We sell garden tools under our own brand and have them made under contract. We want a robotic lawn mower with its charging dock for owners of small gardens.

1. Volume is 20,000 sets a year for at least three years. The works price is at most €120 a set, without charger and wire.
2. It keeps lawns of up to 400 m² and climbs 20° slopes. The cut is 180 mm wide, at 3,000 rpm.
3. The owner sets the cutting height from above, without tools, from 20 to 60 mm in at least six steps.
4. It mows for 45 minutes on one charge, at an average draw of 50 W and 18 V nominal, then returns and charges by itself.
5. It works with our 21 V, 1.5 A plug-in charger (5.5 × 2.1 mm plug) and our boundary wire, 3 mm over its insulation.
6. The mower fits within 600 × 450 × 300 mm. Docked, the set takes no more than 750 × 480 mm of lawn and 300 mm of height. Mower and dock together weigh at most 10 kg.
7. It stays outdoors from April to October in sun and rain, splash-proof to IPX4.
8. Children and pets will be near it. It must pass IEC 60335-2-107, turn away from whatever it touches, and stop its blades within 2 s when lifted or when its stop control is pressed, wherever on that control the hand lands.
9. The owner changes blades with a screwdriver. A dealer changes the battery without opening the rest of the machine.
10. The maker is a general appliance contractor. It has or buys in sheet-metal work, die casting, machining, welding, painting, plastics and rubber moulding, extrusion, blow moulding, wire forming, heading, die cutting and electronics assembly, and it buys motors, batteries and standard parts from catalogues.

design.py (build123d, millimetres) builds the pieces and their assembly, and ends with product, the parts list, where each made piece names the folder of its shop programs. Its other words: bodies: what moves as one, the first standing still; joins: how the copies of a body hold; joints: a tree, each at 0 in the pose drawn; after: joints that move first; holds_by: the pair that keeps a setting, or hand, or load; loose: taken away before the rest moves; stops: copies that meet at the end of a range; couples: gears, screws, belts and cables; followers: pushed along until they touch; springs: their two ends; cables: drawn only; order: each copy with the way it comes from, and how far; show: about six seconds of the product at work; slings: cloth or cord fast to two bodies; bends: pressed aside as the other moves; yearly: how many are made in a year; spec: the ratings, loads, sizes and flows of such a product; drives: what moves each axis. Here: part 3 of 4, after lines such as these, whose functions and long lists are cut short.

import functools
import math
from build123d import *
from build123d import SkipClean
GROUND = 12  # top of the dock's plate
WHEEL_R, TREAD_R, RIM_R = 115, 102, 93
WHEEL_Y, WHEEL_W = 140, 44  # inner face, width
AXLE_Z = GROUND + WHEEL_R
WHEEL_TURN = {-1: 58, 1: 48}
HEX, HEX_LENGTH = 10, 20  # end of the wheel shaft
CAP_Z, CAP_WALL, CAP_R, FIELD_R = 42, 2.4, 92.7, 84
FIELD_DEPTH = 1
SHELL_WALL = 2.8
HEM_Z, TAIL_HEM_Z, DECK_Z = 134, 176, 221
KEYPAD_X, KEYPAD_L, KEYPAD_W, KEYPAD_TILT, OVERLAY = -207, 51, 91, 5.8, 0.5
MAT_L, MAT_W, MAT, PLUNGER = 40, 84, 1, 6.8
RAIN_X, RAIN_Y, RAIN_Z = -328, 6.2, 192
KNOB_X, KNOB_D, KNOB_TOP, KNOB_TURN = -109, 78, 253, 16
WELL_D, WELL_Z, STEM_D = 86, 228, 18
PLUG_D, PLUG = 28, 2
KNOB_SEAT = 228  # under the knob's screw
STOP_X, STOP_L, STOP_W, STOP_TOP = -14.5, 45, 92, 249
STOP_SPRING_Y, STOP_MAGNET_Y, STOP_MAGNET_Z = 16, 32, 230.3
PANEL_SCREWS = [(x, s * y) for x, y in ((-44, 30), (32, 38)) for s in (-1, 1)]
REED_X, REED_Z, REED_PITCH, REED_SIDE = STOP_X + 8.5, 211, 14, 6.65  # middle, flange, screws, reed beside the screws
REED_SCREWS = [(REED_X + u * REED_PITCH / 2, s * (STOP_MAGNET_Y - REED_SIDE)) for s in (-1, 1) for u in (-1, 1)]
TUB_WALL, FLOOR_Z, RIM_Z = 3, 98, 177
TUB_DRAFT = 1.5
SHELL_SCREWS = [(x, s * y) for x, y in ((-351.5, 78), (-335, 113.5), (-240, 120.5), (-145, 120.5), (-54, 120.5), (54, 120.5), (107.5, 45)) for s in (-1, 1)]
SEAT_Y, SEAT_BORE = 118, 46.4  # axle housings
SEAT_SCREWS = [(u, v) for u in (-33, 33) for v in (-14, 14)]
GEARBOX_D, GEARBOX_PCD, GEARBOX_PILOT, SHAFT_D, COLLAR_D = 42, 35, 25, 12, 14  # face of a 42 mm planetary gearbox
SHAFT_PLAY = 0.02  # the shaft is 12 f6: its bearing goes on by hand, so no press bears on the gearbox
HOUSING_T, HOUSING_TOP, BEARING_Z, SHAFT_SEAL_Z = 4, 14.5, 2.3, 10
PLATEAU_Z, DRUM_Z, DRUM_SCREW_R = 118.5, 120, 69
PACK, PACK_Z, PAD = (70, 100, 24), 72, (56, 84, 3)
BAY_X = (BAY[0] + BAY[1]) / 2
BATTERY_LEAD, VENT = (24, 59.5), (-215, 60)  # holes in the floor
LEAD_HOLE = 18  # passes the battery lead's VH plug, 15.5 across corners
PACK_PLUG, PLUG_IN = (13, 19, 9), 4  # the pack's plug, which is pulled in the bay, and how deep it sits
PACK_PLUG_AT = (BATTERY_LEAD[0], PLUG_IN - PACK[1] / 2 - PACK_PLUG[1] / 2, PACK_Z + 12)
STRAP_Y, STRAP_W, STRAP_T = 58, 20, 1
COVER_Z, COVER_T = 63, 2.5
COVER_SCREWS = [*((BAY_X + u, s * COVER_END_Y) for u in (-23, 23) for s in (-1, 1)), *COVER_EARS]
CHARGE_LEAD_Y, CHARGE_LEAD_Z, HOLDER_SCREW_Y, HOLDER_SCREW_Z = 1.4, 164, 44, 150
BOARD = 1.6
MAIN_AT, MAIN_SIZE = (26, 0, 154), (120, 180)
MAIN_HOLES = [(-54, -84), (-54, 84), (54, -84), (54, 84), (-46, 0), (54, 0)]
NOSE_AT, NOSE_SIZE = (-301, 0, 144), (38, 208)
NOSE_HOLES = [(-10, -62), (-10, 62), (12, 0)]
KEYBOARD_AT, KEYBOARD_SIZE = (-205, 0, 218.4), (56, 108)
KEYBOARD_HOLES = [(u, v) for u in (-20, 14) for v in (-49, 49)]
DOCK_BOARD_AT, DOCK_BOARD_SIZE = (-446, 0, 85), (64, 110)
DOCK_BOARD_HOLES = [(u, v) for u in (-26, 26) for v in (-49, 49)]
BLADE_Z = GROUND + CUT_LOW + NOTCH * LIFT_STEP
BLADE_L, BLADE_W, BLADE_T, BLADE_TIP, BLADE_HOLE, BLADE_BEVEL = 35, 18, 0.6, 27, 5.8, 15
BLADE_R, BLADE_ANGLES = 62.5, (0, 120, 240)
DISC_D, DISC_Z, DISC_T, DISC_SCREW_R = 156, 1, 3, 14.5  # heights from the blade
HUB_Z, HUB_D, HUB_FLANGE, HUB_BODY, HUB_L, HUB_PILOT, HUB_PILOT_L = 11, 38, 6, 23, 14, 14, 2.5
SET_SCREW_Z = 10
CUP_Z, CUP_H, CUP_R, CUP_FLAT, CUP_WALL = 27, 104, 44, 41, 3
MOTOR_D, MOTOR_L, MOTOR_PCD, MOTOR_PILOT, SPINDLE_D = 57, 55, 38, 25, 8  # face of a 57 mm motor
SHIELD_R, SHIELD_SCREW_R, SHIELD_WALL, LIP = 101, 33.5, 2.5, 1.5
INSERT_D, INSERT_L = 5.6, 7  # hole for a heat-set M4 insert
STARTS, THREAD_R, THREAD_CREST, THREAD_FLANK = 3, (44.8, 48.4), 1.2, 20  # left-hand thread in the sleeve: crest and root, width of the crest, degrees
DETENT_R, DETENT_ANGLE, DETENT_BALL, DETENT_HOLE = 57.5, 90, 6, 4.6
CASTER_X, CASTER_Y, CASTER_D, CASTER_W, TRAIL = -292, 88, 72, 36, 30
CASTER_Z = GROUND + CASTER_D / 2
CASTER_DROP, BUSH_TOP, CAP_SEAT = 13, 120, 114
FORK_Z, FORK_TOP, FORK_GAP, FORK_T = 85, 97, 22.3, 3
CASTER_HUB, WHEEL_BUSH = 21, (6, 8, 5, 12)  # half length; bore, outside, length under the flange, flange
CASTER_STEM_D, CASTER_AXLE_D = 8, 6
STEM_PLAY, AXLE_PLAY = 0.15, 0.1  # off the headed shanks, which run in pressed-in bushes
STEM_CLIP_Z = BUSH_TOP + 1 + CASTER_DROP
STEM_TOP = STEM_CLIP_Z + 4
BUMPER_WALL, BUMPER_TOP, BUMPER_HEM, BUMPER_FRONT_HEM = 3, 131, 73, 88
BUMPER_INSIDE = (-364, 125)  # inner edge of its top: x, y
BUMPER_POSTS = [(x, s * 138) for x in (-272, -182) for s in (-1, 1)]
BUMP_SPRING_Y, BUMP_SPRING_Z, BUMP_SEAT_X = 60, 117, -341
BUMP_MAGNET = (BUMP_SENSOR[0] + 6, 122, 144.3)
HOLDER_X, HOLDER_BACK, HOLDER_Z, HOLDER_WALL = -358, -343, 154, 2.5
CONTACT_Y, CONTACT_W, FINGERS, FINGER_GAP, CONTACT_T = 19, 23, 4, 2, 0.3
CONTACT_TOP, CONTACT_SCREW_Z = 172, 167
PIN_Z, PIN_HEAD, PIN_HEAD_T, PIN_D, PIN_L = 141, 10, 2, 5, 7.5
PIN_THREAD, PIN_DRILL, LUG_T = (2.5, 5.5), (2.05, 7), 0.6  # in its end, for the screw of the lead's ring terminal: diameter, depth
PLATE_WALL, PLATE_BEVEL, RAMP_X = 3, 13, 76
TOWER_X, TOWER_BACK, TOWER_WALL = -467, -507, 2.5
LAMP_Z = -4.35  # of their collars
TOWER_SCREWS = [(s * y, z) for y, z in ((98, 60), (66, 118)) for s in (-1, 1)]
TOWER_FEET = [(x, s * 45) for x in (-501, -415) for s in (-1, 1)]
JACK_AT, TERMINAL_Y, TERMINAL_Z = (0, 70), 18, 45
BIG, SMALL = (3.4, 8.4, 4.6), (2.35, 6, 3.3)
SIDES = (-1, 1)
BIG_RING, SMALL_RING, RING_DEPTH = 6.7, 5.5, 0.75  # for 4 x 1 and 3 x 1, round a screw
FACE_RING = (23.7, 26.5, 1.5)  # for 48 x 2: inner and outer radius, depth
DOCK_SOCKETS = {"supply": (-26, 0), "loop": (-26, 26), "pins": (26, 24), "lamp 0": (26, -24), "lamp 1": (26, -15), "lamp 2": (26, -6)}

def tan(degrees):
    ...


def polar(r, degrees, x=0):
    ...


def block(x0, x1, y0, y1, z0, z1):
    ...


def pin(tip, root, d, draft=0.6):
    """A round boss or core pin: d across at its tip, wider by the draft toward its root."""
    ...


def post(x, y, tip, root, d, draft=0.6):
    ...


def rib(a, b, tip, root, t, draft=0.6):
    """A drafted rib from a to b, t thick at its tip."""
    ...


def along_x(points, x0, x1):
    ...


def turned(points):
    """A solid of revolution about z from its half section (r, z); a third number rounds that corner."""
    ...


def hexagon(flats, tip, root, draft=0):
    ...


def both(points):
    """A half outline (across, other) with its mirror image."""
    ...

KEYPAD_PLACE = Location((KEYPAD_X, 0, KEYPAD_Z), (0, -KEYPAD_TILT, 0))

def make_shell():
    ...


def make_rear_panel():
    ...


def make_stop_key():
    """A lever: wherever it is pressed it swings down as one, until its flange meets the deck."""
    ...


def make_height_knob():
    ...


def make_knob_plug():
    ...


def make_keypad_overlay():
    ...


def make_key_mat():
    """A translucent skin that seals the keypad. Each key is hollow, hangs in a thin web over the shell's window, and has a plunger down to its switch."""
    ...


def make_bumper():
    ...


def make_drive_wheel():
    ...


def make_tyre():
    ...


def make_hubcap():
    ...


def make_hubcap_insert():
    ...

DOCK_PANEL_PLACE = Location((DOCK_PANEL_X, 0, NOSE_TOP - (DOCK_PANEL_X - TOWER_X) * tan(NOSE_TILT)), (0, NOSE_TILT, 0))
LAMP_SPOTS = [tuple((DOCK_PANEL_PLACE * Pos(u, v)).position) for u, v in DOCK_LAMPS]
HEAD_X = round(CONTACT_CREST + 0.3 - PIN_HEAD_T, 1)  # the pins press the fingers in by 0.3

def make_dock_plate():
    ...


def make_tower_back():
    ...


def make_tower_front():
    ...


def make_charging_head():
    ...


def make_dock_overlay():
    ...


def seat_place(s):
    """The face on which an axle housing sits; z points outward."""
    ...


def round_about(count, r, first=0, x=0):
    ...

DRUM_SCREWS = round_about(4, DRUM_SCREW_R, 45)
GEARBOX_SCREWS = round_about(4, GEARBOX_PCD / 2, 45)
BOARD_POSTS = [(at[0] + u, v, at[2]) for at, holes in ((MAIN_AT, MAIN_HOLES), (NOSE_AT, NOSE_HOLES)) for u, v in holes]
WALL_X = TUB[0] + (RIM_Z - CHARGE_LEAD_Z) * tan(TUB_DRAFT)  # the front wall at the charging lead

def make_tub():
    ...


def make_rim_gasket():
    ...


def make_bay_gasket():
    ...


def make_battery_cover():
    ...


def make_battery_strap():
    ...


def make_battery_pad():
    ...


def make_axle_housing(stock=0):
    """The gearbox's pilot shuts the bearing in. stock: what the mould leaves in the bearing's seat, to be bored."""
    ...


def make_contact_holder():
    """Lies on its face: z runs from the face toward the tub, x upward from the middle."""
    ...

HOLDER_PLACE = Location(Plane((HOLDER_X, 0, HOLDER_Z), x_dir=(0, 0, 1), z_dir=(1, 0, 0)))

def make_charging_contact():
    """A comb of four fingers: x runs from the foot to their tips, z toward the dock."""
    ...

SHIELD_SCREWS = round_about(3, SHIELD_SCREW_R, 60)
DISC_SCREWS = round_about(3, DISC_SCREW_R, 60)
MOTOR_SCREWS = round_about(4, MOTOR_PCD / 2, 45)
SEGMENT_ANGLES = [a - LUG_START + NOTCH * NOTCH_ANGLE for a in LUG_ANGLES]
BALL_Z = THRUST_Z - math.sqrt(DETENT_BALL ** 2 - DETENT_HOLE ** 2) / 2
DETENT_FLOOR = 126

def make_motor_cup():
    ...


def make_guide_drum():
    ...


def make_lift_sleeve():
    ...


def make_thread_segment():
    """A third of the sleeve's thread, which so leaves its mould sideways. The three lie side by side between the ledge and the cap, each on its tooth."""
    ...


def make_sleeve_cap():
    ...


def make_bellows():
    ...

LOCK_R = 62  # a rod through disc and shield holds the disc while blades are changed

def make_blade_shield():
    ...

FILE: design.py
def make_cutter_disc():
    r, under = DISC_D / 2, HUB_Z - DISC_T
    with BuildPart() as disc:
        with BuildSketch(Plane.XZ):
            Polygon((HUB_PILOT / 2 + 0.05, under), (26, under), (52, DISC_Z), (r, DISC_Z), (r - 0.05, DISC_Z + DISC_T), (52.4, DISC_Z + DISC_T), (26.4, HUB_Z), (HUB_PILOT / 2 + 0.05, HUB_Z), align=None)
        revolve(axis=Axis.Z)
        add([post(*polar(BLADE_R, a), DISC_Z + INSERT_L, DISC_Z + 1, INSERT_D + 6) for a in BLADE_ANGLES])
        add([post(*polar(BLADE_R, a), DISC_Z - 1, DISC_Z + INSERT_L + 1, INSERT_D, 0) for a in BLADE_ANGLES] + [post(x, y, under - 1, HUB_Z + 1, 4.4, 0) for x, y in DISC_SCREWS]
            + [post(x, y, 0, HUB_Z, 6, 0) for x, y in round_about(3, LOCK_R, 60)], mode=Mode.SUBTRACT)
    return disc.part


HUB_HOLE, BORE_END = 4.5, (SPINDLE_D - 0.2, 0.5)  # for the end screw; what the reamer leaves at the bore's floor


def make_cutter_hub():
    """A screw in the shaft's end draws the bore's floor up against it and carries the cutter; the set screw on the flat takes the torque."""
    with BuildPart() as hub:
        with BuildSketch(Plane.XZ):
            bore, nose, flange, body = SPINDLE_D / 2, HUB_PILOT / 2, HUB_D / 2, HUB_BODY / 2
            Polygon((HUB_HOLE / 2, 0), (HUB_HOLE / 2, -HUB_PILOT_L), (nose - 0.4, -HUB_PILOT_L), (nose, 0.4 - HUB_PILOT_L), (nose, 0), (flange - 0.4, 0), (flange, 0.4), (flange, HUB_FLANGE - 0.4),
                    (flange - 0.4, HUB_FLANGE), (body, HUB_FLANGE), (body, HUB_L - 0.5), (body - 0.5, HUB_L), (bore + 0.5, HUB_L), (bore, HUB_L - 0.5),
                    (bore, BORE_END[1]), (BORE_END[0] / 2, BORE_END[1]), (BORE_END[0] / 2, 0), align=None)
        revolve(axis=Axis.Z)
        add([post(x, y, -1, HUB_FLANGE + 1, 4, 0) for x, y in DISC_SCREWS] + [pin((0, 0, SET_SCREW_Z), (HUB_BODY, 0, SET_SCREW_Z), 4, 0)], mode=Mode.SUBTRACT)
    return hub.part


BLADE_LAND, BLADE_CORNER = 0.1, 1


def make_blade():
    with BuildPart() as blade:
        with BuildSketch():
            with Locations((BLADE_TIP - BLADE_L / 2, 0)):
                RectangleRounded(BLADE_L, BLADE_W, BLADE_CORNER)
            Circle(BLADE_HOLE / 2, mode=Mode.SUBTRACT)
        extrude(amount=BLADE_T)
        add([along_x([(s * BLADE_W / 2, BLADE_LAND), (s * BLADE_W / 2, 2), (s * (BLADE_W / 2 - (2 - BLADE_LAND) / tan(BLADE_BEVEL)), 2)], -BLADE_L, BLADE_L) for s in SIDES], mode=Mode.SUBTRACT)
    return blade.part


# ---------------------------------------------------------------- casters

FORK_Y = FORK_GAP + FORK_T
AXLE_GROOVE = 2 * FORK_Y + 0.6  # from under the head


def make_caster_fork():
    crown, low = FORK_TOP - 4, CASTER_Z - 8
    with BuildPart() as fork:
        with BuildSketch(Plane.XZ) as side:
            with Locations((-TRAIL, CASTER_Z)):
                Circle(8)
            Polygon((-TRAIL - 8, CASTER_Z), (-TRAIL + 6, CASTER_Z - 5.3), (11, crown - 12), (11.3, FORK_TOP - 1), (-TRAIL - 8.6, FORK_TOP - 1), align=None)
        extrude(amount=FORK_Y + 1, both=True)
        grow = (FORK_TOP - CASTER_Z) * tan(0.55)
        add(along_x(both([(FORK_Y - 0.1, low - 1), (FORK_Y + grow, FORK_TOP)]), -50, 20), mode=Mode.INTERSECT)
        add(along_x(both([(FORK_GAP + 0.1, low - 2), (FORK_GAP - grow, crown)]), -50, 20), mode=Mode.SUBTRACT)
        add([post(0, 0, FORK_Z, crown + 1, 14), post(0, 0, FORK_TOP, crown + 1, 14), *(rib((0, s * 6), (0, s * (FORK_GAP + 1)), FORK_Z + 2, crown + 1, 2) for s in SIDES)])
        add([post(0, 0, FORK_Z - 1, FORK_TOP + 1, CASTER_STEM_D - STEM_PLAY - 0.05, 0), pin((-TRAIL, -30, CASTER_Z), (-TRAIL, 30, CASTER_Z), CASTER_AXLE_D + 0.1, 0)], mode=Mode.SUBTRACT)
    return fork.part


def make_caster_wheel_half():
    r, half, w, seat, floor = CASTER_D / 2, CASTER_W / 2, 2.6, WHEEL_BUSH[1] / 2 - 0.03, CASTER_HUB - WHEEL_BUSH[2] - 0.2  # the bush's seat grips, so it has no draft
    with BuildPart() as shell:
        with BuildSketch(Plane.XZ) as section:
            Polygon((seat - 0.5, 0), (seat + 2.2, 0), (seat + 2.6, half - w), (r - w - 0.6, half - w), (r - w, 0), (r, 0), (r - 0.7, half), (seat + 2.8, half), (seat + 2.7, CASTER_HUB),
                    (seat + 0.3, CASTER_HUB), (seat, CASTER_HUB - 0.5), (seat, floor), (seat - 0.35, floor), align=None)
            fillet([v for v in section.vertices() if v.X > r - 1 and v.Y > 1], 14)
            fillet([v for v in section.vertices() if r - 4 < v.X < r - 2 and v.Y > half - 3], 14 - w)
        revolve(axis=Axis.Z)
        add([post(0, s * 19, 0, half - 1, 6.6) for s in SIDES] + [post(0, 19, -3, 0, 2.9, 0)])  # a peg and a socket set the halves to each other
        add([post(0, -19, half - w, -1, 2.75), post(0, 19, half + 1, 2, 3, -0.6)], mode=Mode.SUBTRACT)
    return shell.part


def headed(head_d, head_t, d, length, groove=None):
    """Half section of a headed pin, from under its head; groove: (from, to, diameter) for a DIN 6799 clip."""
    cut = [(d / 2, groove[0]), (groove[2] / 2, groove[0]), (groove[2] / 2, groove[1]), (d / 2, groove[1])] if groove else []
    return [(0, -head_t), (head_d / 2 - 0.4, -head_t), (head_d / 2, 0.4 - head_t), (head_d / 2, 0), (d / 2, 0), *cut, (d / 2, length - 0.5), (d / 2 - 0.5, length), (0, length)]


STEM_PIN = (12, 2.5, CASTER_STEM_D - STEM_PLAY, STEM_TOP - FORK_Z, (STEM_CLIP_Z - FORK_Z, STEM_CLIP_Z - FORK_Z + 0.95, 7))
AXLE_PIN = (10, 2, CASTER_AXLE_D - AXLE_PLAY, AXLE_GROOVE + 3, (AXLE_GROOVE, AXLE_GROOVE + 0.75, 5))
DOCK_PIN = (PIN_HEAD, PIN_HEAD_T, PIN_D, PIN_L)


def make_turned(section):
    with BuildPart() as part:
        with BuildSketch(Plane.XZ):
            Polygon(*section, align=None)
        revolve(axis=Axis.Z)
    return part.part


def make_caster_stem():
    return make_turned(headed(*STEM_PIN))


def make_caster_axle():
    return make_turned(headed(*AXLE_PIN))

def make_dock_pin():
    (d, thread), (drill, depth) = PIN_THREAD, PIN_DRILL
    hole = [(d / 2, PIN_L), (d / 2, PIN_L - thread), (drill / 2, PIN_L - thread), (drill / 2, PIN_L - depth + 0.6), (0, PIN_L - depth)]
    return make_turned(headed(*DOCK_PIN)[:-1] + hole)


# ---------------------------------------------------------------- springs and boards

# wire, outside, active coils, free length, fitted length
BUMPER_SPRING = (0.9, 9, 7, 28, BUMP_SEAT_X - BUMPER_INSIDE[0] + 0.1)
STOP_SPRING = (0.6, 6.8, 10, 32, STOP_TOP - 2.2 - DECK_Z)
DETENT_SPRING = (0.6, 5.4, 9, 19, round(BALL_Z - DETENT_BALL / 2 - DETENT_FLOOR + 0.8, 1))


def make_tube(bore, d, length):
    return make_turned([(bore / 2, 0), (d / 2, 0), (d / 2, length), (bore / 2, length)])


def make_spring(wire, d, coils, free, fitted):
    return make_tube(d - 2 * wire, d, fitted)


def make_bumper_spring():
    return make_spring(*BUMPER_SPRING)


def make_stop_spring():
    return make_spring(*STOP_SPRING)


def make_detent_spring():
    return make_spring(*DETENT_SPRING)


BOARD_CORNER, BOARD_HOLE = 3, 3.2


def make_board(size, holes):
    with BuildPart() as board:
        with BuildSketch():
            RectangleRounded(*size, BOARD_CORNER)
            with Locations(holes):
                Circle(BOARD_HOLE / 2, mode=Mode.SUBTRACT)
        extrude(amount=BOARD)
    return board.part


def make_main_board():
    return make_board(MAIN_SIZE, MAIN_HOLES)


def make_sensor_board():
    return make_board(NOSE_SIZE, NOSE_HOLES)


def make_keypad_board():
    return make_board(KEYBOARD_SIZE, KEYBOARD_HOLES)


def make_dock_board():
    return make_board(DOCK_BOARD_SIZE, DOCK_BOARD_HOLES)


# ---------------------------------------------------------------- bought parts

GEARMOTOR_L, SHAFT_END = 98, WHEEL_Y + HEX_LENGTH - SEAT_Y


def make_gearmotor():
    r = GEARBOX_D / 2
    with BuildPart() as case:
        add(turned([(0, -GEARMOTOR_L), (r - 2, -GEARMOTOR_L), (r - 0.5, 1.5 - GEARMOTOR_L), (r - 0.5, -52), (r, -52), (r, -0.4), (r - 0.4, 0), (GEARBOX_PILOT / 2, 0), (GEARBOX_PILOT / 2, 2), (COLLAR_D / 2 + 0.03, 2), (COLLAR_D / 2 + 0.03, -16), (0, -16)]))
        add([post(x, y, -8, 1, 4, 0) for x, y in GEARBOX_SCREWS], mode=Mode.SUBTRACT)
    return case.part


def make_gearmotor_shaft():
    """The bearing slides up to its collar and is bonded there; tapers lead bearing and seal over the hexagon and the step behind it."""
    r, root = (SHAFT_D - SHAFT_PLAY) / 2, SHAFT_END - HEX_LENGTH
    with BuildPart() as shaft:
        add(turned([(0, -15.9), (COLLAR_D / 2, -15.9), (COLLAR_D / 2, BEARING_Z), (r, BEARING_Z), (r, root - 2), (r - 0.5, root), (0, root)]))
        add(hexagon(HEX - 0.03, SHAFT_END, root) & turned([(0, root), (r - 0.5, root), (r, root + 1), (r, SHAFT_END - 2), (HEX / 2 - 0.3, SHAFT_END), (0, SHAFT_END)]))
        add(post(0, 0, SHAFT_END - 12, SHAFT_END, 5, 0), mode=Mode.SUBTRACT)
    return shaft.part


def make_blade_motor():
    r = MOTOR_D / 2
    with BuildPart() as case:
        add(turned([(SPINDLE_D / 2 + 0.03, -2), (MOTOR_PILOT / 2, -2), (MOTOR_PILOT / 2, 0), (r, 0), (r, MOTOR_L - 2), (r - 2, MOTOR_L), (0, MOTOR_L), (0, MOTOR_L - 3), (SPINDLE_D / 2 + 0.03, MOTOR_L - 3)]))
        add([post(x, y, -1, 7, 4, 0) for x, y in MOTOR_SCREWS], mode=Mode.SUBTRACT)
    return case.part


SPINDLE_END, SPINDLE_THREAD = HUB_Z - CUP_Z - CUP_WALL, 8


def make_blade_motor_shaft():
    end, r, top = SPINDLE_END, SPINDLE_D / 2, MOTOR_L - 3.1
    with BuildPart() as shaft:
        add(turned([(0, end + SPINDLE_THREAD), (2, end + SPINDLE_THREAD), (2, end), (r - 0.4, end), (r, end + 1), (r, top), (0, top)]))
        add(block(r - 0.5, 6, -5, 5, end - 1, -4), mode=Mode.SUBTRACT)
    return shaft.part


def make_battery():
    with BuildPart() as pack:
        Box(*PACK, align=(Align.CENTER, Align.CENTER, Align.MIN))
        fillet(pack.edges().filter_by(Axis.Y), 5)
        add(Pos(Vector(PACK_PLUG_AT) - Vector(BAY_X, 0, PACK_Z)) * make_battery_plug(), mode=Mode.SUBTRACT)
    return pack.part


def make_battery_plug():
    with BuildPart() as body:
        Box(*PACK_PLUG, align=(Align.CENTER, Align.CENTER, Align.MIN))
        fillet(body.edges().filter_by(Axis.Y), 2)
    return body.part


def make_stop_switch():
    with BuildPart() as switch:
        add([block(-REED_SIDE - 2.85, 4, -12, 12, -3, 0), block(-REED_SIDE - 2.85, 2.85 - REED_SIDE, -12, 12, 0, 6)])
        add([post(0, s * REED_PITCH / 2, -4, 1, SMALL[2], 0) for s in SIDES], mode=Mode.SUBTRACT)
    return switch.part


def make_screw(d, length, head_d, head_h, point, drive="cross"):
    """Pan head with a cross recess, or a cap head with a socket; the shank points to -z."""
    crown = [(head_d / 2, head_h * 0.55), (head_d * 0.32, head_h)] if drive == "cross" else [(head_d / 2, head_h - 0.4), (head_d / 2 - 0.4, head_h)] if head_h >= d else [(head_d / 2, 0.35), (head_d * 0.42, head_h * 0.6), (head_d * 0.25, head_h)]
    with BuildPart() as screw:
        add(turned([(0, -length), (max(d / 2 - point / 2, d / 10), -length), (d / 2, point - length), (d / 2, 0), (head_d / 2, 0), *crown, (0, head_h)]))
        if drive == "cross":
            add([Rot(0, 0, a) * block(-head_d / 4, head_d / 4, -d / 10, d / 10, head_h * 0.45, head_h + 1) for a in (0, 90)], mode=Mode.SUBTRACT)
        else:
            add(hexagon(drive, head_h + 1, head_h * 0.45), mode=Mode.SUBTRACT)
    return screw.part


def make_blade_screw():
    with BuildPart() as screw:
        add(turned([(0, -2.4), (4, -2.4), (5, -1.2), (5, 0), (2.75, 0), (2.75, DISC_Z), (2, DISC_Z), (2, DISC_Z + 5.5), (1.6, DISC_Z + 6), (0, DISC_Z + 6)]))
        add([Rot(0, 0, a) * block(-2.2, 2.2, -0.45, 0.45, -3, -0.8) for a in (0, 90)], mode=Mode.SUBTRACT)
    return screw.part


def make_set_screw():
    with BuildPart() as screw:
        add(turned([(0, -8), (1.5, -8), (2, -7.5), (2, 0), (0, 0)]))
        add(hexagon(2, 1, -2), mode=Mode.SUBTRACT)
    return screw.part


def make_nut(d, flats, high, collar=0):
    with BuildPart() as nut:
        add(hexagon(flats, high, 0))
        if collar:
            add(post(0, 0, high + collar, high, flats - 1.4, 15))
        Hole(d / 2)
    return nut.part


def make_e_clip(groove, d, t):
    with BuildPart() as clip:
        with BuildSketch():
            Circle(d / 2)
            Circle(groove / 2, mode=Mode.SUBTRACT)
            Polygon((0, -groove * 0.42), (d, -groove * 0.5), (d, groove * 0.5), (0, groove * 0.42), align=None, mode=Mode.SUBTRACT)
        extrude(amount=t)
    return clip.part


def make_o_ring(bore, cord):
    with BuildPart() as ring:
        Torus((bore + cord) / 2, cord / 2)
    return ring.part


def make_ball():
    with BuildPart() as ball:
        Sphere(DETENT_BALL / 2)
    return ball.part


def make_magnet():
    return make_turned([(0, 0), (2.85, 0), (3, 0.2), (3, 2.8), (2.85, 3), (0, 3)])


def make_bush(bore, d, length, flange):
    return make_turned([(bore / 2 + 0.02, -1), (flange / 2, -1), (flange / 2, 0), (d / 2, 0), (d / 2, length - 0.4), (d / 2 - 0.3, length), (bore / 2 + 0.02, length)])


def make_blade_insert():
    """Set from above, so that the blade pulls its flange onto the boss; the screw's shoulder is tightened on its end."""
    return make_turned([(2, 0), (INSERT_D / 2, 0), (INSERT_D / 2, INSERT_L), (4, INSERT_L), (4, INSERT_L + 0.8), (2, INSERT_L + 0.8)])


def make_ring_terminal():
    with BuildPart() as terminal:
        add([post(0, 0, 0, LUG_T, 5.6, 0), block(0, 5, -1.2, 1.2, 0, LUG_T), pin((4, 0, 1.5), (9, 0, 1.5), 2.8, 0)])
        add([post(0, 0, -1, 2, 2.7, 0), pin((5, 0, 1.5), (10, 0, 1.5), 2, 0)], mode=Mode.SUBTRACT)
    return terminal.part


def make_stem_cap():
    """Stretched over the caster's boss, it keeps what creeps up the stem out of the tub."""
    return make_turned([(7.5, 0), (8.5, 0), (8.5, 28), (7.5, 29), (0, 29), (0, 28), (7.5, 28)])


def make_grommet(d, lead_d, places=(0,)):
    """Its holes are a tenth under the leads, which they seal and hold."""
    with BuildPart() as grommet:
        r = d / 2
        add(turned([(0, -1.5), (r + 1.5, -1.5), (r + 1.5, 0), (r, 0), (r, TUB_WALL), (r + 0.8, TUB_WALL), (r, TUB_WALL + 2), (0, TUB_WALL + 2)]))
        add([post(x, 0, -2, TUB_WALL + 3, 0.9 * lead_d, 0) for x in places], mode=Mode.SUBTRACT)
    return grommet.part


def make_vent():
    return make_turned([(0, -4), (7.5, -4), (7.5, 0), (4, 0), (4, 8.5), (3.5, 9), (2, 9), (2, -2), (0, -2)])


def make_lamp():
    return make_turned([(0, -4), (0.5, -4), (0.5, 0), (1.9, 0), (1.9, 1), (1.5, 1), (1.5, 3.7), (1.1, 4.7), (0, 5.2)])


def make_supply_socket():
    return make_turned([(0, -13), (3.25, -13), (3.25, -8), (4, -8), (4, 0), (5, 0), (5, 2), (2.8, 2), (2.8, -6), (0, -6)])


def make_loop_terminal():
    return make_turned([(0, -12), (1.5, -12), (1.5, -8), (4, -8), (4, 0), (6, 0), (6, 3), (2, 3), (2, 5), (5.5, 5), (5, 13), (0, 13)])


# ---------------------------------------------------------------- places

UP, DOWN, AHEAD, BACK = (0, 0, 1), (0, 0, -1), (-1, 0, 0), (1, 0, 0)


def facing(point, way):
    """A place whose z points that way: a screw's head looks there."""
    return Location(Plane(point, z_dir=way))


def spot(place, *point):
    return [round(v, 3) for v in (place * Pos(*point)).position]


def wheel_place(s):
    x, z = polar(1, WHEEL_TURN[s])
    return Location(Plane((0, s * WHEEL_Y, AXLE_Z), x_dir=(x, 0, z), z_dir=(0, s, 0)))


def caster_axis(s, y, way=1):
    return Location(Plane((CASTER_X - TRAIL, s * CASTER_Y + y, CASTER_Z), x_dir=(1, 0, 0), z_dir=(0, way, 0)))


def pin_end(s):
    """The inner end of a dock pin; x points to the middle of the head."""
    return Location(Plane((HEAD_X - PIN_L, s * CONTACT_Y, PIN_Z), x_dir=(0, -s, 0), z_dir=AHEAD))


TOWER = Pos(KNOB_X, 0, 0)
KNOB_PLACE = Location((KNOB_X, 0, 0), KNOB_TURN)
CUTTER = Pos(KNOB_X, 0, BLADE_Z)
MOTOR_PLACE = CUTTER * Pos(0, 0, CUP_Z + CUP_WALL)
BLADE_PLACES = [CUTTER * Rot(0, 0, a) * Pos(BLADE_R, 0) for a in BLADE_ANGLES]
DETENT_AT = polar(DETENT_R, DETENT_ANGLE, KNOB_X)
DOCK_BOARD_PLACE = Location(Plane(DOCK_BOARD_AT, x_dir=UP, z_dir=AHEAD))
STOP_SWITCH_PLACES = [Location((REED_X, s * (STOP_MAGNET_Y - REED_SIDE), REED_Z), -90 * s) for s in SIDES]
PANEL_PARTS = [(JACK_AT[0], JACK_AT[1]), *((s * TERMINAL_Y, TERMINAL_Z) for s in SIDES)]

if __name__ == "__main__":
    big_screw, small_screw = make_screw(4.2, 13, 8, 3.5, 3.36), make_screw(2.9, 9.5, 5.5, 2.4, 2.32)
    button_screw, gearbox_screw, wheel_screw, rain_stud = make_screw(4, 8, 7.6, 2.2, 0.5, 2.5), make_screw(4, 10, 7, 4, 0.5, 3), make_screw(5, 12, 8.5, 5, 0.6, 4), make_screw(4, 10, 8, 3.1, 0.5)
    wheel, tyre, hubcap, hubcap_insert = make_drive_wheel(), make_tyre(), make_hubcap(), make_hubcap_insert()
    housing, gearmotor, gearmotor_shaft = make_axle_housing(), make_gearmotor(), make_gearmotor_shaft()
    outer_ring, inner_ring, shaft_seal, face_ring = make_tube(15.4, 21, 5), make_tube(12, 14.9, 5), make_tube(11.9, 22, 4), make_o_ring(48, 2)
    fork, wheel_half, stem, axle, bush = make_caster_fork(), make_caster_wheel_half(), make_caster_stem(), make_caster_axle(), make_bush(CASTER_STEM_D, 10, 6, 15)
    stem_clip, axle_clip, magnet = make_e_clip(7, 14, 0.9), make_e_clip(5, 11, 0.7), make_magnet()
    blade, blade_screw, blade_insert = make_blade(), make_blade_screw(), make_blade_insert()
    bumper_spring, stop_spring, stop_switch, contact = make_bumper_spring(), make_stop_spring(), make_stop_switch(), make_charging_contact()
    washer, stud_nut, panel_nut = make_tube(5.3, 15, 1.2), make_nut(4, 7, 3.2, 1.8), make_nut(8, 13, 4)
    big_ring, small_ring, ring_magnet, stem_cap = make_o_ring(4, 1), make_o_ring(3, 1), make_tube(4.5, 15, 4), make_stem_cap()
    dock_pin, lamp, terminal = make_dock_pin(), make_lamp(), make_loop_terminal()
    segment, wheel_bush, ring_terminal, pin_screw = make_thread_segment(), make_bush(*WHEEL_BUSH), make_ring_terminal(), make_screw(2.5, 5, 5, 2.1, 0.3)
    hanger_z = BUMPER_TOP - BUMPER_WALL - 0.3 - 1.2
    assembly = Compound(children=[
        Location((0, 0, 0)) * make_dock_plate(),  # Dock plate-1
        Location((0, 0, 0)) * make_tower_back(),  # Tower back-1
        Location((0, 0, 0)) * make_tower_front(),  # Tower front-1
        Location((0, 0, 0)) * make_charging_head(),  # Charging head-1
        *[facing((HEAD_X, s * CONTACT_Y, PIN_Z), AHEAD) * dock_pin for s in SIDES],  # Dock pin
        *[pin_end(s) * ring_terminal for s in SIDES],  # Ring terminal
        *[pin_end(s) * Pos(0, 0, LUG_T) * pin_screw for s in SIDES],  # Pin screw
        DOCK_PANEL_PLACE * make_dock_overlay(),  # Dock overlay-1
        *[Pos(at) * Pos(0, 0, LAMP_Z) * lamp for at in LAMP_SPOTS[:2]],  # Green lamp
        Pos(LAMP_SPOTS[2]) * Pos(0, 0, LAMP_Z) * lamp,  # Red lamp-1
        DOCK_BOARD_PLACE * make_dock_board(),  # Dock board-1
        *[DOCK_BOARD_PLACE * Pos(u, v, BOARD) * small_screw for u, v in DOCK_BOARD_HOLES],  # Dock board screw
        facing((TOWER_BACK, *PANEL_PARTS[0]), AHEAD) * make_supply_socket(),  # Supply socket-1
        *[facing((TOWER_BACK, y, z), AHEAD) * terminal for y, z in PANEL_PARTS[1:]],  # Loop terminal
        *[facing((TOWER_BACK + TOWER_WALL, y, z), BACK) * panel_nut for y, z in PANEL_PARTS],  # Panel nut
        *[facing((TOWER_X - 3, y, z), AHEAD) * big_screw for y, z in TOWER_SCREWS],  # Tower screw
        *[facing((x, y, GROUND - PLATE_WALL), DOWN) * big_screw for x, y in TOWER_FEET],  # Plate screw
        Location((0, 0, 0)) * make_tub(),  # Tub-1
        Pos(0, 0, RIM_Z) * make_rim_gasket(),  # Rim gasket-1
        Location((0, 0, 0)) * make_shell(),  # Shell-1
        *[facing((x, y, RIM_Z - TUB_WALL), DOWN) * big_screw for x, y in SHELL_SCREWS],  # Shell screw
        Location((0, 0, 0)) * make_rear_panel(),  # Rear panel-1
        *[facing((x, y, DECK_Z - SHELL_WALL), DOWN) * small_screw for x, y in PANEL_SCREWS],  # Panel screw
        *[Pos(x, y, DECK_Z - RING_DEPTH / 2) * small_ring for x, y in PANEL_SCREWS],  # Panel screw seal
        Pos(STOP_X, 0, 0) * make_stop_key(),  # Stop key-1
        *[Pos(STOP_X, s * STOP_MAGNET_Y, STOP_MAGNET_Z) * magnet for s in SIDES],  # Stop magnet
        *[Pos(STOP_X, s * STOP_SPRING_Y, DECK_Z) * stop_spring for s in SIDES],  # Stop spring
        *[place * stop_switch for place in STOP_SWITCH_PLACES],  # Stop switch
        *[facing((x, y, REED_Z - 3), DOWN) * small_screw for x, y in REED_SCREWS],  # Switch screw
        KEYPAD_PLACE * Pos(0, 0, -OVERLAY) * make_keypad_overlay(),  # Keypad overlay-1
        KEYPAD_PLACE * Pos(0, 0, -OVERLAY - MAT) * make_key_mat(),  # Key mat-1
        Pos(KEYBOARD_AT) * make_keypad_board(),  # Keypad board-1
        *[Pos(KEYBOARD_AT) * facing((u, v, 0), DOWN) * small_screw for u, v in KEYBOARD_HOLES],  # Keypad screw
        *[Pos(RAIN_X, s * RAIN_Y, RAIN_Z) * rain_stud for s in SIDES],  # Rain stud
        *[Pos(RAIN_X, s * RAIN_Y, RAIN_Z - RING_DEPTH / 2) * big_ring for s in SIDES],  # Stud seal
        *[facing((RAIN_X, s * RAIN_Y, RAIN_Z - 3), DOWN) * stud_nut for s in SIDES],  # Stud nut
        KNOB_PLACE * make_height_knob(),  # Height knob-1
        Pos(KNOB_X, 0, KNOB_TOP - PLUG) * make_knob_plug(),  # Knob plug-1
        Pos(KNOB_X, 0, KNOB_SEAT) * big_screw,  # Knob screw-1
        Pos(KNOB_X, 0, KNOB_SEAT - RING_DEPTH / 2) * big_ring,  # Knob screw seal-1
        Pos(KNOB_X, 0, WELL_Z - 2) * make_o_ring(STEM_D - 0.5, 2),  # Knob O-ring-1
        KNOB_PLACE * make_sleeve_cap(),  # Sleeve cap-1
        TOWER * make_lift_sleeve(),  # Lift sleeve-1
        *[TOWER * Rot(0, 0, a) * segment for a in SEGMENT_ANGLES],  # Thread segment
        TOWER * make_guide_drum(),  # Guide drum-1
        *[TOWER * Pos(x, y, DRUM_Z + 3) * big_screw for x, y in DRUM_SCREWS],  # Drum screw
        Pos(*DETENT_AT, DETENT_FLOOR) * make_detent_spring(),  # Detent spring-1
        Pos(*DETENT_AT, BALL_Z) * make_ball(),  # Detent ball-1
        TOWER * make_bellows(),  # Bellows-1
        CUTTER * make_motor_cup(),  # Motor cup-1
        MOTOR_PLACE * Pos(0, 0, -FACE_RING[2] / 2) * face_ring,  # Motor O-ring-1
        MOTOR_PLACE * make_blade_motor(),  # Blade motor-1
        MOTOR_PLACE * make_blade_motor_shaft(),  # Blade motor rotor-1
        *[CUTTER * facing((x, y, CUP_Z), DOWN) * button_screw for x, y in MOTOR_SCREWS],  # Motor screw
        CUTTER * make_blade_shield(),  # Blade shield-1
        *[CUTTER * facing((x, y, CUP_Z - LIP - SHIELD_WALL), DOWN) * big_screw for x, y in SHIELD_SCREWS],  # Shield screw
        CUTTER * Pos(0, 0, HUB_Z) * make_cutter_hub(),  # Cutter hub-1
        CUTTER * facing((HUB_BODY / 2, 0, HUB_Z + SET_SCREW_Z), BACK) * make_set_screw(),  # Hub set screw-1
        CUTTER * facing((0, 0, HUB_Z - HUB_PILOT_L), DOWN) * button_screw,  # Hub screw-1
        CUTTER * make_cutter_disc(),  # Cutter disc-1
        *[CUTTER * facing((x, y, HUB_Z - DISC_T), DOWN) * button_screw for x, y in DISC_SCREWS],  # Disc screw
        *[place * Pos(0, 0, DISC_Z) * blade_insert for place in BLADE_PLACES],  # Blade insert
        *[place * blade for place in BLADE_PLACES],  # Blade
        *[place * blade_screw for place in BLADE_PLACES],  # Blade screw
        *[seat_place(s) * housing for s in SIDES],  # Axle housing
        *[seat_place(s) * Pos(0, 0, FACE_RING[2] / 2) * face_ring for s in SIDES],  # Housing O-ring
        *[seat_place(s) * Pos(u, v, HOUSING_T) * big_screw for s in SIDES for u, v in SEAT_SCREWS],  # Housing screw
        *[seat_place(s) * Pos(u, v, RING_DEPTH / 2) * big_ring for s in SIDES for u, v in GEARBOX_SCREWS],  # Gearbox screw seal
        *[seat_place(s) * gearmotor for s in SIDES],  # Wheel motor
        *[wheel_place(s) * Pos(0, 0, SEAT_Y - WHEEL_Y) * gearmotor_shaft for s in SIDES],  # Wheel shaft
        *[seat_place(s) * Pos(u, v, HOUSING_T) * gearbox_screw for s in SIDES for u, v in GEARBOX_SCREWS],  # Gearbox screw
        *[seat_place(s) * Pos(0, 0, BEARING_Z) * outer_ring for s in SIDES],  # Wheel bearing outer ring
        *[seat_place(s) * Pos(0, 0, BEARING_Z) * inner_ring for s in SIDES],  # Wheel bearing inner ring
        *[seat_place(s) * Pos(0, 0, SHAFT_SEAL_Z) * shaft_seal for s in SIDES],  # Shaft seal
        *[wheel_place(s) * wheel for s in SIDES],  # Drive wheel
        *[wheel_place(s) * tyre for s in SIDES],  # Tyre
        *[wheel_place(s) * Pos(0, 0, HEX_LENGTH + 3) * washer for s in SIDES],  # Wheel washer
        *[wheel_place(s) * Pos(0, 0, HEX_LENGTH + 3 + 1.2) * wheel_screw for s in SIDES],  # Wheel screw
        *[wheel_place(s) * Pos(0, 0, CAP_Z) * hubcap for s in SIDES],  # Hubcap
        *[wheel_place(s) * Location((0, 0, CAP_Z + CAP_WALL - FIELD_DEPTH), turn) * hubcap_insert for s in SIDES for turn in (0, 180)],  # Hubcap insert
        *[facing((CASTER_X, s * CASTER_Y, z), way) * bush for z, way in ((FLOOR_Z, UP), (BUSH_TOP, DOWN)) for s in SIDES],  # Caster bush
        *[Pos(CASTER_X, s * CASTER_Y, 0) * fork for s in SIDES],  # Caster fork
        *[Pos(CASTER_X, s * CASTER_Y, FORK_Z) * stem for s in SIDES],  # Caster stem
        *[Pos(CASTER_X, s * CASTER_Y, STEM_CLIP_Z) * stem_clip for s in SIDES],  # Stem clip
        *[Pos(CASTER_X, s * CASTER_Y, STEM_TOP) * magnet for s in SIDES],  # Lift magnet
        *[Pos(CASTER_X, s * CASTER_Y, CAP_SEAT) * stem_cap for s in SIDES],  # Stem cap
        *[caster_axis(s, -FORK_Y - 0.15) * axle for s in SIDES],  # Caster axle
        *[caster_axis(s, AXLE_GROOVE - FORK_Y - 0.13) * axle_clip for s in SIDES],  # Axle clip
        *[caster_axis(s, 0, way) * wheel_half for s in SIDES for way in SIDES],  # Caster wheel half
        *[caster_axis(s, way * CASTER_HUB, -way) * wheel_bush for s in SIDES for way in SIDES],  # Wheel bush
        Location((0, 0, 0)) * make_bumper(),  # Bumper-1
        *[facing((BUMPER_INSIDE[0] - 0.1, s * BUMP_SPRING_Y, BUMP_SPRING_Z), BACK) * bumper_spring for s in SIDES],  # Bumper spring
        *[Pos(BUMP_MAGNET[0], s * BUMP_MAGNET[1], BUMP_MAGNET[2]) * ring_magnet for s in SIDES],  # Bumper magnet
        *[Pos(BUMP_MAGNET[0], s * BUMP_MAGNET[1], BUMP_MAGNET[2] + 4) * big_screw for s in SIDES],  # Magnet screw
        *[Pos(x, y, hanger_z) * washer for x, y in BUMPER_POSTS],  # Bumper washer
        *[facing((x, y, hanger_z), DOWN) * big_screw for x, y in BUMPER_POSTS],  # Bumper screw
        HOLDER_PLACE * make_contact_holder(),  # Contact holder-1
        *[facing((HOLDER_X, s * HOLDER_SCREW_Y, HOLDER_SCREW_Z), AHEAD) * small_screw for s in SIDES],  # Holder screw
        *[Location(Plane((HOLDER_X, s * CONTACT_Y, CONTACT_TOP), x_dir=DOWN, z_dir=AHEAD)) * contact for s in SIDES],  # Charging contact
        *[facing((HOLDER_X - CONTACT_T, s * CONTACT_Y, CONTACT_SCREW_Z), AHEAD) * small_screw for s in SIDES],  # Contact screw
        Location(Plane((WALL_X, 0, CHARGE_LEAD_Z), x_dir=(0, 1, 0), z_dir=(1, 0, tan(TUB_DRAFT)))) * make_grommet(10, 2, (-CHARGE_LEAD_Y, CHARGE_LEAD_Y)),  # Twin grommet-1
        facing((*BATTERY_LEAD, FLOOR_Z + TUB_WALL), DOWN) * make_grommet(LEAD_HOLE, 5),  # Grommet-1
        Pos(*VENT, FLOOR_Z) * make_vent(),  # Vent-1
        Pos(*VENT, FLOOR_Z + TUB_WALL) * panel_nut,  # Vent nut-1
        Pos(MAIN_AT) * make_main_board(),  # Main board-1
        Pos(NOSE_AT) * make_sensor_board(),  # Sensor board-1
        *[Pos(x, y, z + BOARD) * small_screw for x, y, z in BOARD_POSTS],  # Board screw
        Pos(BAY_X, 0, FLOOR_Z - PAD[2]) * make_battery_pad(),  # Battery pad-1
        Pos(BAY_X, 0, PACK_Z) * make_battery(),  # Battery-1
        Pos(PACK_PLUG_AT) * make_battery_plug(),  # Battery plug-1
        Pos(BAY_X, 0, PACK_Z - STRAP_T) * make_battery_strap(),  # Battery strap-1
        *[facing((BAY_X, s * STRAP_Y, PACK_Z - STRAP_T), DOWN) * big_screw for s in SIDES],  # Strap screw
        Pos(0, 0, COVER_Z + COVER_T) * make_bay_gasket(),  # Bay gasket-1
        Pos(0, 0, COVER_Z) * make_battery_cover(),  # Battery cover-1
        *[facing((x, y, COVER_Z), DOWN) * big_screw for x, y in COVER_SCREWS],  # Cover screw
    ])


# ---------------------------------------------------------------- product

WHITE, BLACK, GREY, ORANGE, RED = "#f4f4f2 plastic", "#232325 plastic", "#323336 plastic", "#ee6a14 plastic", "#e3121b plastic"
STAINLESS = "stainless steel 304"
WHEEL_MOTOR = "42 mm brushless geared motor 18 V 15 W, 169:1, 27 rpm, 4.5 N m, with Hall encoder"
BLADE_MOTOR = "57 mm brushless motor 18 V 55 W, 3000 rpm, 0.18 N m, with Hall encoder, thermistor, two sealed 608 bearings and a tapped shaft"
BATTERY = "lithium-ion battery pack 18 V 2.5 Ah, five 18650 cells, with protection board, thermistor and a latching three-pole 15 A plug"
HANDS = {"left": 1, "right": 2}  # numbers of the copies


def made(name, material, finish, **more):
    return {name: {"folder": name.lower().replace(" ", "_"), "material": material, "finish": finish, **more}}


def bought(names, what, **more):
    return {name: {"bought": what, **more} for name in names.split(", ")}


def copies(name, last, first=1):
    return [f"{name}-{k}" for k in range(first, last + 1)]


def one(names, k=1):
    return [f"{name}-{k}" for name in names.split(", ")]


def tapped(d, pitch, start, end, male=False):
    return {"male": male, "d": d, "pitch": pitch, "from": list(start), "to": list(end)}


def put(what, way=None, travel=40, **more):
    return {"put": [what] if isinstance(what, str) else what, **({"from": list(way), "travel": travel} if way else {}), **more}


def cable(d, finish, body, *points):
    """A lead through points on one body, or on the body named before a point."""
    points = [p if isinstance(p[0], str) else (body, p) for p in points]
    way = lambda k: (Vector(points[min(k + 1, len(points) - 1)][1]) - Vector(points[max(k - 1, 0)][1])).normalized()
    return {"d": d, "finish": finish, "through": [[on, list(p), [round(v, 3) for v in way(k)]] for k, (on, p) in enumerate(points)]}


def ribbon(*points):
    """A flat cable in the chassis."""
    return [cable(1.2, finish, "chassis", *((x, y + s * 0.8, z) for x, y, z in points)) for s, finish in zip(SIDES, ("red plastic", "white plastic"))]


def plug(at, socket, rise=18):
    """The last two points of a lead that is plugged into a flat board from above."""
    x, y, z = at[0] + socket[0], at[1] + socket[1], at[2] + BOARD
    return (x, y, z + rise), (x, y, z + 1)


def dock_plug(name, aside=0):
    u, v = DOCK_SOCKETS[name]
    return [tuple(spot(DOCK_BOARD_PLACE, u, v + aside, BOARD + rise)) for rise in (14, 1)]


def drive_steps(hand, k):
    out, inward = (0, 2 * k - 3, 0), (0, 3 - 2 * k, 0)
    return [{"group": f"{hand} housing", "steps": [put(f"Axle housing-{k}"), put(f"Housing O-ring-{k}", inward), put(copies("Gearbox screw seal", 4 * k, 4 * k - 3), inward)]},
            {"group": f"{hand} drive", "steps": [
                put(one("Wheel motor, Wheel shaft", k)), put(one("Wheel bearing outer ring, Wheel bearing inner ring", k), out, 50), put(f"@{hand} housing", out, 60),
                put(copies("Gearbox screw", 4 * k, 4 * k - 3), out, 60), put(f"Shaft seal-{k}", out)]},
            put(f"@{hand} drive", out, 120), put(copies("Housing screw", 4 * k, 4 * k - 3), out)]


def caster_steps(hand, k):
    return [{"group": f"{hand} caster wheel", "steps": [
                put(f"Caster wheel half-{2 * k - 1}"), put(f"Caster wheel half-{2 * k}", (0, 1, 0)), put(f"Wheel bush-{2 * k - 1}", (0, -1, 0)), put(f"Wheel bush-{2 * k}", (0, 1, 0))]},
            {"group": f"{hand} caster", "steps": [
                put(f"Caster fork-{k}"), put(f"Caster stem-{k}", DOWN, 70), put(f"@{hand} caster wheel", DOWN, 60), put(f"Caster axle-{k}", (0, -1, 0), 60), put(f"Axle clip-{k}", AHEAD, 15)]},
            put(f"@{hand} caster", DOWN, 70), put(f"Stem clip-{k}", AHEAD, 15), put(f"Lift magnet-{k}", UP, 60), put(f"Stem cap-{k}", UP, 80)]


def wheel_steps(hand, k):
    out = (0, 2 * k - 3, 0)
    return [{"group": f"{hand} wheel", "steps": [put(f"Drive wheel-{k}"), put(f"Tyre-{k}", out, 60)]}, put(f"@{hand} wheel", out), put(f"Wheel washer-{k}", out), put(f"Wheel screw-{k}", out),
            put(f"Hubcap-{k}", out), put(copies("Hubcap insert", 2 * k, 2 * k - 1), out)]


def side_joints(hand, k):
    y = (2 * k - 3) * CASTER_Y
    # The lawn holds a caster up; when the nose is lifted it drops onto its clip
    return [{"name": f"{hand} wheel", "type": "hinge", "on": "chassis", "moves": f"{hand} wheel", "at": [0, (2 * k - 3) * (SEAT_Y + BEARING_Z), AXLE_Z], "axis": [0, 1, 0]},
            {"name": f"{hand} caster", "type": "turn-slide", "on": "chassis", "moves": f"{hand} caster", "at": [CASTER_X, y, BUSH_TOP], "axis": [0, 0, 1], "range": [-CASTER_DROP, 0], "lifted": True, "holds_by": "load"},
            {"name": f"{hand} caster wheel", "type": "hinge", "on": f"{hand} caster", "moves": f"{hand} caster wheel", "at": [CASTER_X - TRAIL, y, CASTER_Z], "axis": [0, 1, 0]}]


KEYPAD_UP, PANEL_UP = [[round(v, 4) for v in Plane(place).z_dir] for place in (KEYPAD_PLACE, DOCK_PANEL_PLACE)]
BACK_OUT, MOW = 200, 360
SWING, CASTER_SWING = math.pi * (WHEEL_Y + WHEEL_W / 2), math.pi * math.hypot(CASTER_X, CASTER_Y)  # ways of the wheels in that turn


def rolled(left, right, casters):
    """The angles of all wheels after these ways."""
    turn = lambda way, r: round(math.degrees(way / r))
    return {"left wheel": turn(left, WHEEL_R), "right wheel": turn(right, WHEEL_R), **{f"{hand} caster wheel": turn(casters, CASTER_D / 2) for hand in HANDS}}


def heading(x, y):
    """The angle of a caster that trails behind a move along (x, y)."""
    return round(math.degrees(math.atan2(y, x)))


product = {
    "name": "Robotic lawn mower with charging dock",
    "yearly": 20000,
    "pieces": {
        **made("Shell", "ASA", WHITE), **made("Tub", "PP-GF30", BLACK), **made("Bumper", "PP", GREY), **made("Rear panel", "ASA", GREY), **made("Stop key", "ASA", RED),
        **made("Height knob", "ASA", ORANGE), **made("Knob plug", "TPU", ORANGE), **made("Keypad overlay", "PET", "#2c323b plastic"), **made("Key mat", "TPU", "#dfe2ea plastic"),
        **made("Rim gasket", "foam", "black foam"), **made("Bay gasket", "foam", "black foam"), **made("Battery cover", "PP-GF30", BLACK),
        **made("Battery strap", STAINLESS, STAINLESS), **made("Battery pad", "foam", "black foam"),
        **made("Drive wheel", "PP-GF30", BLACK), **made("Tyre", "rubber EPDM", "#262628 rubber"), **made("Hubcap", "ASA", WHITE), **made("Hubcap insert", "ASA", ORANGE),
        **made("Axle housing", "PA6-GF30", BLACK), **made("Caster fork", "PA6-GF30", BLACK), **made("Caster wheel half", "ASA", BLACK),
        **made("Caster stem", STAINLESS, STAINLESS), **made("Caster axle", STAINLESS, STAINLESS),
        **made("Guide drum", "PBT-GF30", BLACK), **made("Motor cup", "PBT-GF30", BLACK), **made("Lift sleeve", "acetal (POM)", "#e9e6da plastic"), **made("Sleeve cap", "acetal (POM)", "#e9e6da plastic"),
        **made("Thread segment", "acetal (POM)", "#e9e6da plastic"), **made("Bellows", "rubber EPDM", "black rubber"), **made("Blade shield", "PP", BLACK), **made("Cutter disc", "PA6-GF30", BLACK), **made("Blade", "stainless steel 420", "stainless steel"),
        **made("Cutter hub", "aluminium 6061-T6", "aluminium", threads=[*(tapped(4, 0.7, (x, y, 0), (x, y, HUB_FLANGE)) for x, y in DISC_SCREWS), tapped(4, 0.7, (HUB_BODY / 2, 0, SET_SCREW_Z), (SPINDLE_D / 2, 0, SET_SCREW_Z))]),
        **made("Contact holder", "ASA", BLACK), **made("Charging contact", "phosphor bronze", "nickel", flexible=True),
        **made("Bumper spring", STAINLESS, STAINLESS), **made("Stop spring", STAINLESS, STAINLESS), **made("Detent spring", STAINLESS, STAINLESS),
        **made("Main board", "FR4", "green"), **made("Sensor board", "FR4", "green"), **made("Keypad board", "FR4", "green"), **made("Dock board", "FR4", "green"),
        **made("Dock plate", "PP", BLACK), **made("Tower back", "ASA", BLACK), **made("Tower front", "ASA", BLACK), **made("Charging head", "ASA", BLACK),
        **made("Dock pin", "brass C260", "nickel", threads=[tapped(PIN_THREAD[0], 0.45, (0, 0, PIN_L), (0, 0, PIN_L - PIN_THREAD[1]))]), **made("Dock overlay", "PET", "#19191a plastic"),
        **bought("Wheel motor", WHEEL_MOTOR, material="steel", finish="blackened steel", grams=490,
                 threads=[tapped(4, 0.7, (x, y, 0), (x, y, -8)) for x, y in GEARBOX_SCREWS]),
        **bought("Wheel shaft", WHEEL_MOTOR, material=STAINLESS, grams=60, threads=[tapped(5, 0.8, (0, 0, SHAFT_END), (0, 0, SHAFT_END - 12))]),

        **bought("Blade motor", BLADE_MOTOR, material="aluminium", finish="black paint", grams=420,
                 threads=[tapped(4, 0.7, (x, y, 0), (x, y, 7)) for x, y in MOTOR_SCREWS]),
        **bought("Blade motor rotor", BLADE_MOTOR, material=STAINLESS, grams=28, threads=[tapped(4, 0.7, (0, 0, SPINDLE_END), (0, 0, SPINDLE_END + SPINDLE_THREAD))]),
        **bought("Battery", BATTERY, material="ABS", finish="blue plastic", grams=300), **bought("Battery plug", BATTERY, material="PA6", finish="yellow plastic", grams=3),
        **bought("Wheel bearing outer ring, Wheel bearing inner ring", "BEARING 6801"),
        **bought("Shaft seal", "radial shaft seal 12 x 22 x 4, NBR", material="rubber NBR", finish="black rubber", grams=2),
        **bought("Housing O-ring, Motor O-ring", "ORING 48x2", material="rubber EPDM"), **bought("Knob O-ring", "ORING 17.5x2", material="rubber EPDM"),
        **bought("Gearbox screw seal, Stud seal, Knob screw seal", "ORING 4x1", material="rubber EPDM"), **bought("Panel screw seal", "ORING 3x1", material="rubber EPDM"),
        **bought("Caster bush", "flanged plain bearing 8 x 10 x 7, acetal", material="acetal (POM)", finish="grey plastic", grams=0.5),
        **bought("Wheel bush", "flanged plain bearing 6 x 8 x 6, acetal", material="acetal (POM)", finish="grey plastic", grams=0.3),
        **bought("Stem cap", "rubber end cap for a 15 mm rod, 28 deep", material="rubber EPDM", finish="black rubber", grams=2),
        **bought("Stem clip", "DIN6799 7", material=STAINLESS), **bought("Axle clip", "DIN6799 5", material=STAINLESS),
        **bought("Bumper magnet", "ring magnet 15 x 4.5 x 4, NdFeB N35, epoxy-coated", material="steel", finish="black paint", grams=4.8),  # the same way up as the lift magnets, whose field it then weakens
        **bought("Stop magnet, Lift magnet", "MAGNET 6x3"), **bought("Detent ball", "BALL 6", material=STAINLESS),
        **bought("Stop switch", "reed switch, normally closed, opens at 3 mT, in a flanged case with a twin lead, 100 V 0.5 A", material="PBT-GF30", finish="black plastic", grams=4),
        **bought("Grommet", "slit sealing grommet for an 18 mm hole and a 5 mm cable", material="rubber EPDM", finish="black rubber", grams=2),
        **bought("Twin grommet", "sealing grommet for a 10 mm hole and two 2 mm leads", material="rubber EPDM", finish="black rubber", grams=0.5),
        **bought("Vent", "screw-in membrane vent M8 x 1 with its sealing ring, IP67", material="PA6", finish="black plastic", grams=1, threads=[tapped(8, 1, (0, 0, 0), (0, 0, 9), True)]),
        **bought("Green lamp", "LED 3", finish="#20c060 plastic"), **bought("Red lamp", "LED 3", finish="#e02020 plastic"),
        **bought("Supply socket", "sealed DC socket 5.5 x 2.1, M8 x 1 with its sealing ring, IP67, 24 V 3 A", material="PA6", finish="black plastic", grams=3, threads=[tapped(8, 1, (0, 0, 0), (0, 0, -8), True)]),
        **bought("Ring terminal", "crimp ring terminal M2.5, tinned", material="copper", finish="tin", grams=0.3), **bought("Pin screw", "ISO7045 M2.5x5", material=STAINLESS),
        **bought("Loop terminal", "insulated binding post M8, 30 V 10 A", material="PA6", finish="black plastic", grams=6, threads=[tapped(8, 1, (0, 0, 0), (0, 0, -8), True)]),
        **bought("Panel nut, Vent nut", "ISO4035 M8x1"),
        **bought("Blade insert", "flanged heat-set insert M4 x 7, knurl 6.3 for a 5.6 hole", material="brass C360", grams=1, threads=[tapped(4, 0.7, (0, 0, 0), (0, 0, INSERT_L + 0.8))]),
        **bought("Blade screw", "mower blade shoulder screw M4 x 7, shoulder 5.5 x 1, with thread lock", material=STAINLESS, grams=2, threads=[tapped(4, 0.7, (0, 0, DISC_Z), (0, 0, DISC_Z + 6), True)]),
        **bought("Shell screw, Drum screw, Shield screw, Housing screw, Bumper screw, Magnet screw, Strap screw, Cover screw, Knob screw, Tower screw, Plate screw", "TAPPING 4.2x13", material=STAINLESS),
        **bought("Panel screw, Switch screw, Keypad screw, Holder screw, Contact screw, Board screw, Dock board screw", "TAPPING 2.9x9.5", material=STAINLESS),
        **bought("Motor screw, Hub screw, Disc screw", "ISO7380 M4x8 thread lock", material=STAINLESS), **bought("Gearbox screw", "ISO4762 M4x10 thread lock", material=STAINLESS), **bought("Wheel screw", "ISO4762 M5x12 thread lock", material=STAINLESS),
        **bought("Hub set screw", "ISO4026 M4x8 thread lock", material=STAINLESS), **bought("Rain stud", "ISO7045 M4x10", material=STAINLESS), **bought("Stud nut", "ISO10511 M4", material=STAINLESS),
        **bought("Wheel washer, Bumper washer", "large washer 5.3 x 15 x 1.2, DIN 9021", material=STAINLESS, grams=1.5),
    },
    "bodies": {
        "dock": one("Dock plate, Tower back, Tower front"),
        "chassis": [
            *one("Tub, Rim gasket, Shell, Rear panel, Keypad overlay, Key mat, Keypad board, Knob O-ring, Guide drum, Detent spring, Contact holder, Vent, Vent nut, Main board, Sensor board, "
                 "Grommet, Twin grommet, Battery pad, Battery, Battery plug, Battery strap, Bay gasket, Battery cover"),
            *(name for k in (1, 2) for name in one("Stop spring, Stop switch, Rain stud, Stud nut, Axle housing, Housing O-ring, Wheel motor, Wheel bearing outer ring, Shaft seal, Bumper spring, "
                                                   "Holder screw, Charging contact, Contact screw, Strap screw, Stud seal, Stem cap", k)),
            *(name for k in range(1, 5) for name in one("Panel screw, Panel screw seal, Switch screw, Keypad screw, Drum screw, Caster bush, Bumper washer, Bumper screw", k)),
            *copies("Cover screw", len(COVER_SCREWS)), *copies("Shell screw", len(SHELL_SCREWS)), *copies("Housing screw", 8), *copies("Gearbox screw", 8), *copies("Gearbox screw seal", 8), *copies("Board screw", len(BOARD_POSTS))],
        **{f"{hand} wheel": [*one("Drive wheel, Tyre, Hubcap, Wheel shaft, Wheel bearing inner ring, Wheel washer, Wheel screw", k), *copies("Hubcap insert", 2 * k, 2 * k - 1)] for hand, k in HANDS.items()},
        **{f"{hand} caster": one("Caster fork, Caster stem, Stem clip, Lift magnet, Caster axle, Axle clip", k) for hand, k in HANDS.items()},
        **{f"{hand} caster wheel": [*copies("Caster wheel half", 2 * k, 2 * k - 1), *copies("Wheel bush", 2 * k, 2 * k - 1)] for hand, k in HANDS.items()},
        "knob": [*one("Height knob, Knob plug, Knob screw, Knob screw seal, Sleeve cap, Lift sleeve"), *copies("Thread segment", STARTS)],
        "detent": one("Detent ball"),
        "deck": [*one("Motor cup, Bellows, Motor O-ring, Blade motor, Blade shield"), *copies("Motor screw", 4), *copies("Shield screw", 3)],
        "spindle": [*one("Blade motor rotor, Cutter hub, Hub screw, Hub set screw, Cutter disc"), *copies("Disc screw", 3), *copies("Blade insert", 3), *copies("Blade screw", 3)],
        **{f"blade {k}": one("Blade", k) for k in (1, 2, 3)},
        "bumper": ["Bumper-1", *copies("Bumper magnet", 2), *copies("Magnet screw", 2)],
        "stop key": ["Stop key-1", *copies("Stop magnet", 2)],
    },
    "joins": [
        ["Keypad overlay-1", "Shell-1", "glue"], ["Keypad overlay-1", "Key mat-1", "glue"], ["Dock overlay-1", "Tower front-1", "glue"],  # the overlays are self-adhesive
        ["Charging head-1", "Tower front-1", "weld"],  # ultrasonic, as on the caster wheels; the ridges that melt are left out
        ["Knob plug-1", "Height knob-1", "press"],
        ["Knob O-ring-1", "Shell-1", "press"],  # squeezed between its seat and the knob's stem, and kept down by the knob's ribs
        ["Sleeve cap-1", "Lift sleeve-1", "press"],  # a push fit only: three keys carry the torque, and the shell's collar keeps the cap down
        ["Grommet-1", "Tub-1", "press"], ["Twin grommet-1", "Tub-1", "press"],  # a lip on each side of the wall holds them
        *([lamp, "Tower front-1", "glue"] for lamp in (*copies("Green lamp", 2), "Red lamp-1")),
        *([f"Caster bush-{k}", "Tub-1", "press"] for k in range(1, 5)),  # their flanges lie between the fork and the stem's clip, so none can come out
        *([f"Wheel bush-{k}", f"Caster wheel half-{k}", "press"] for k in range(1, 5)),  # the fork's legs keep their flanges in
        *([f"Blade insert-{k}", "Cutter disc-1", "press"] for k in (1, 2, 3)),  # knurled and heat-set
        *([f"Hubcap insert-{k}", f"Hubcap-{(k + 1) // 2}", "glue"] for k in range(1, 5)),
        *(join for k in (1, 2) for join in (
            [f"Tyre-{k}", f"Drive wheel-{k}", "press"], [f"Hubcap-{k}", f"Drive wheel-{k}", "snap"],
            [f"Wheel bearing inner ring-{k}", f"Wheel shaft-{k}", "glue"],  # anaerobic retaining compound, with activator on the stainless shaft
            [f"Shaft seal-{k}", f"Axle housing-{k}", "press"], [f"Caster stem-{k}", f"Caster fork-{k}", "press"],
            [f"Lift magnet-{k}", f"Caster stem-{k}", "glue"], [f"Caster wheel half-{2 * k - 1}", f"Caster wheel half-{2 * k}", "weld"],
            [f"Stem cap-{k}", "Tub-1", "press"], [f"Stop magnet-{k}", "Stop key-1", "glue"], [f"Dock pin-{k}", "Charging head-1", "press"])),
    ],
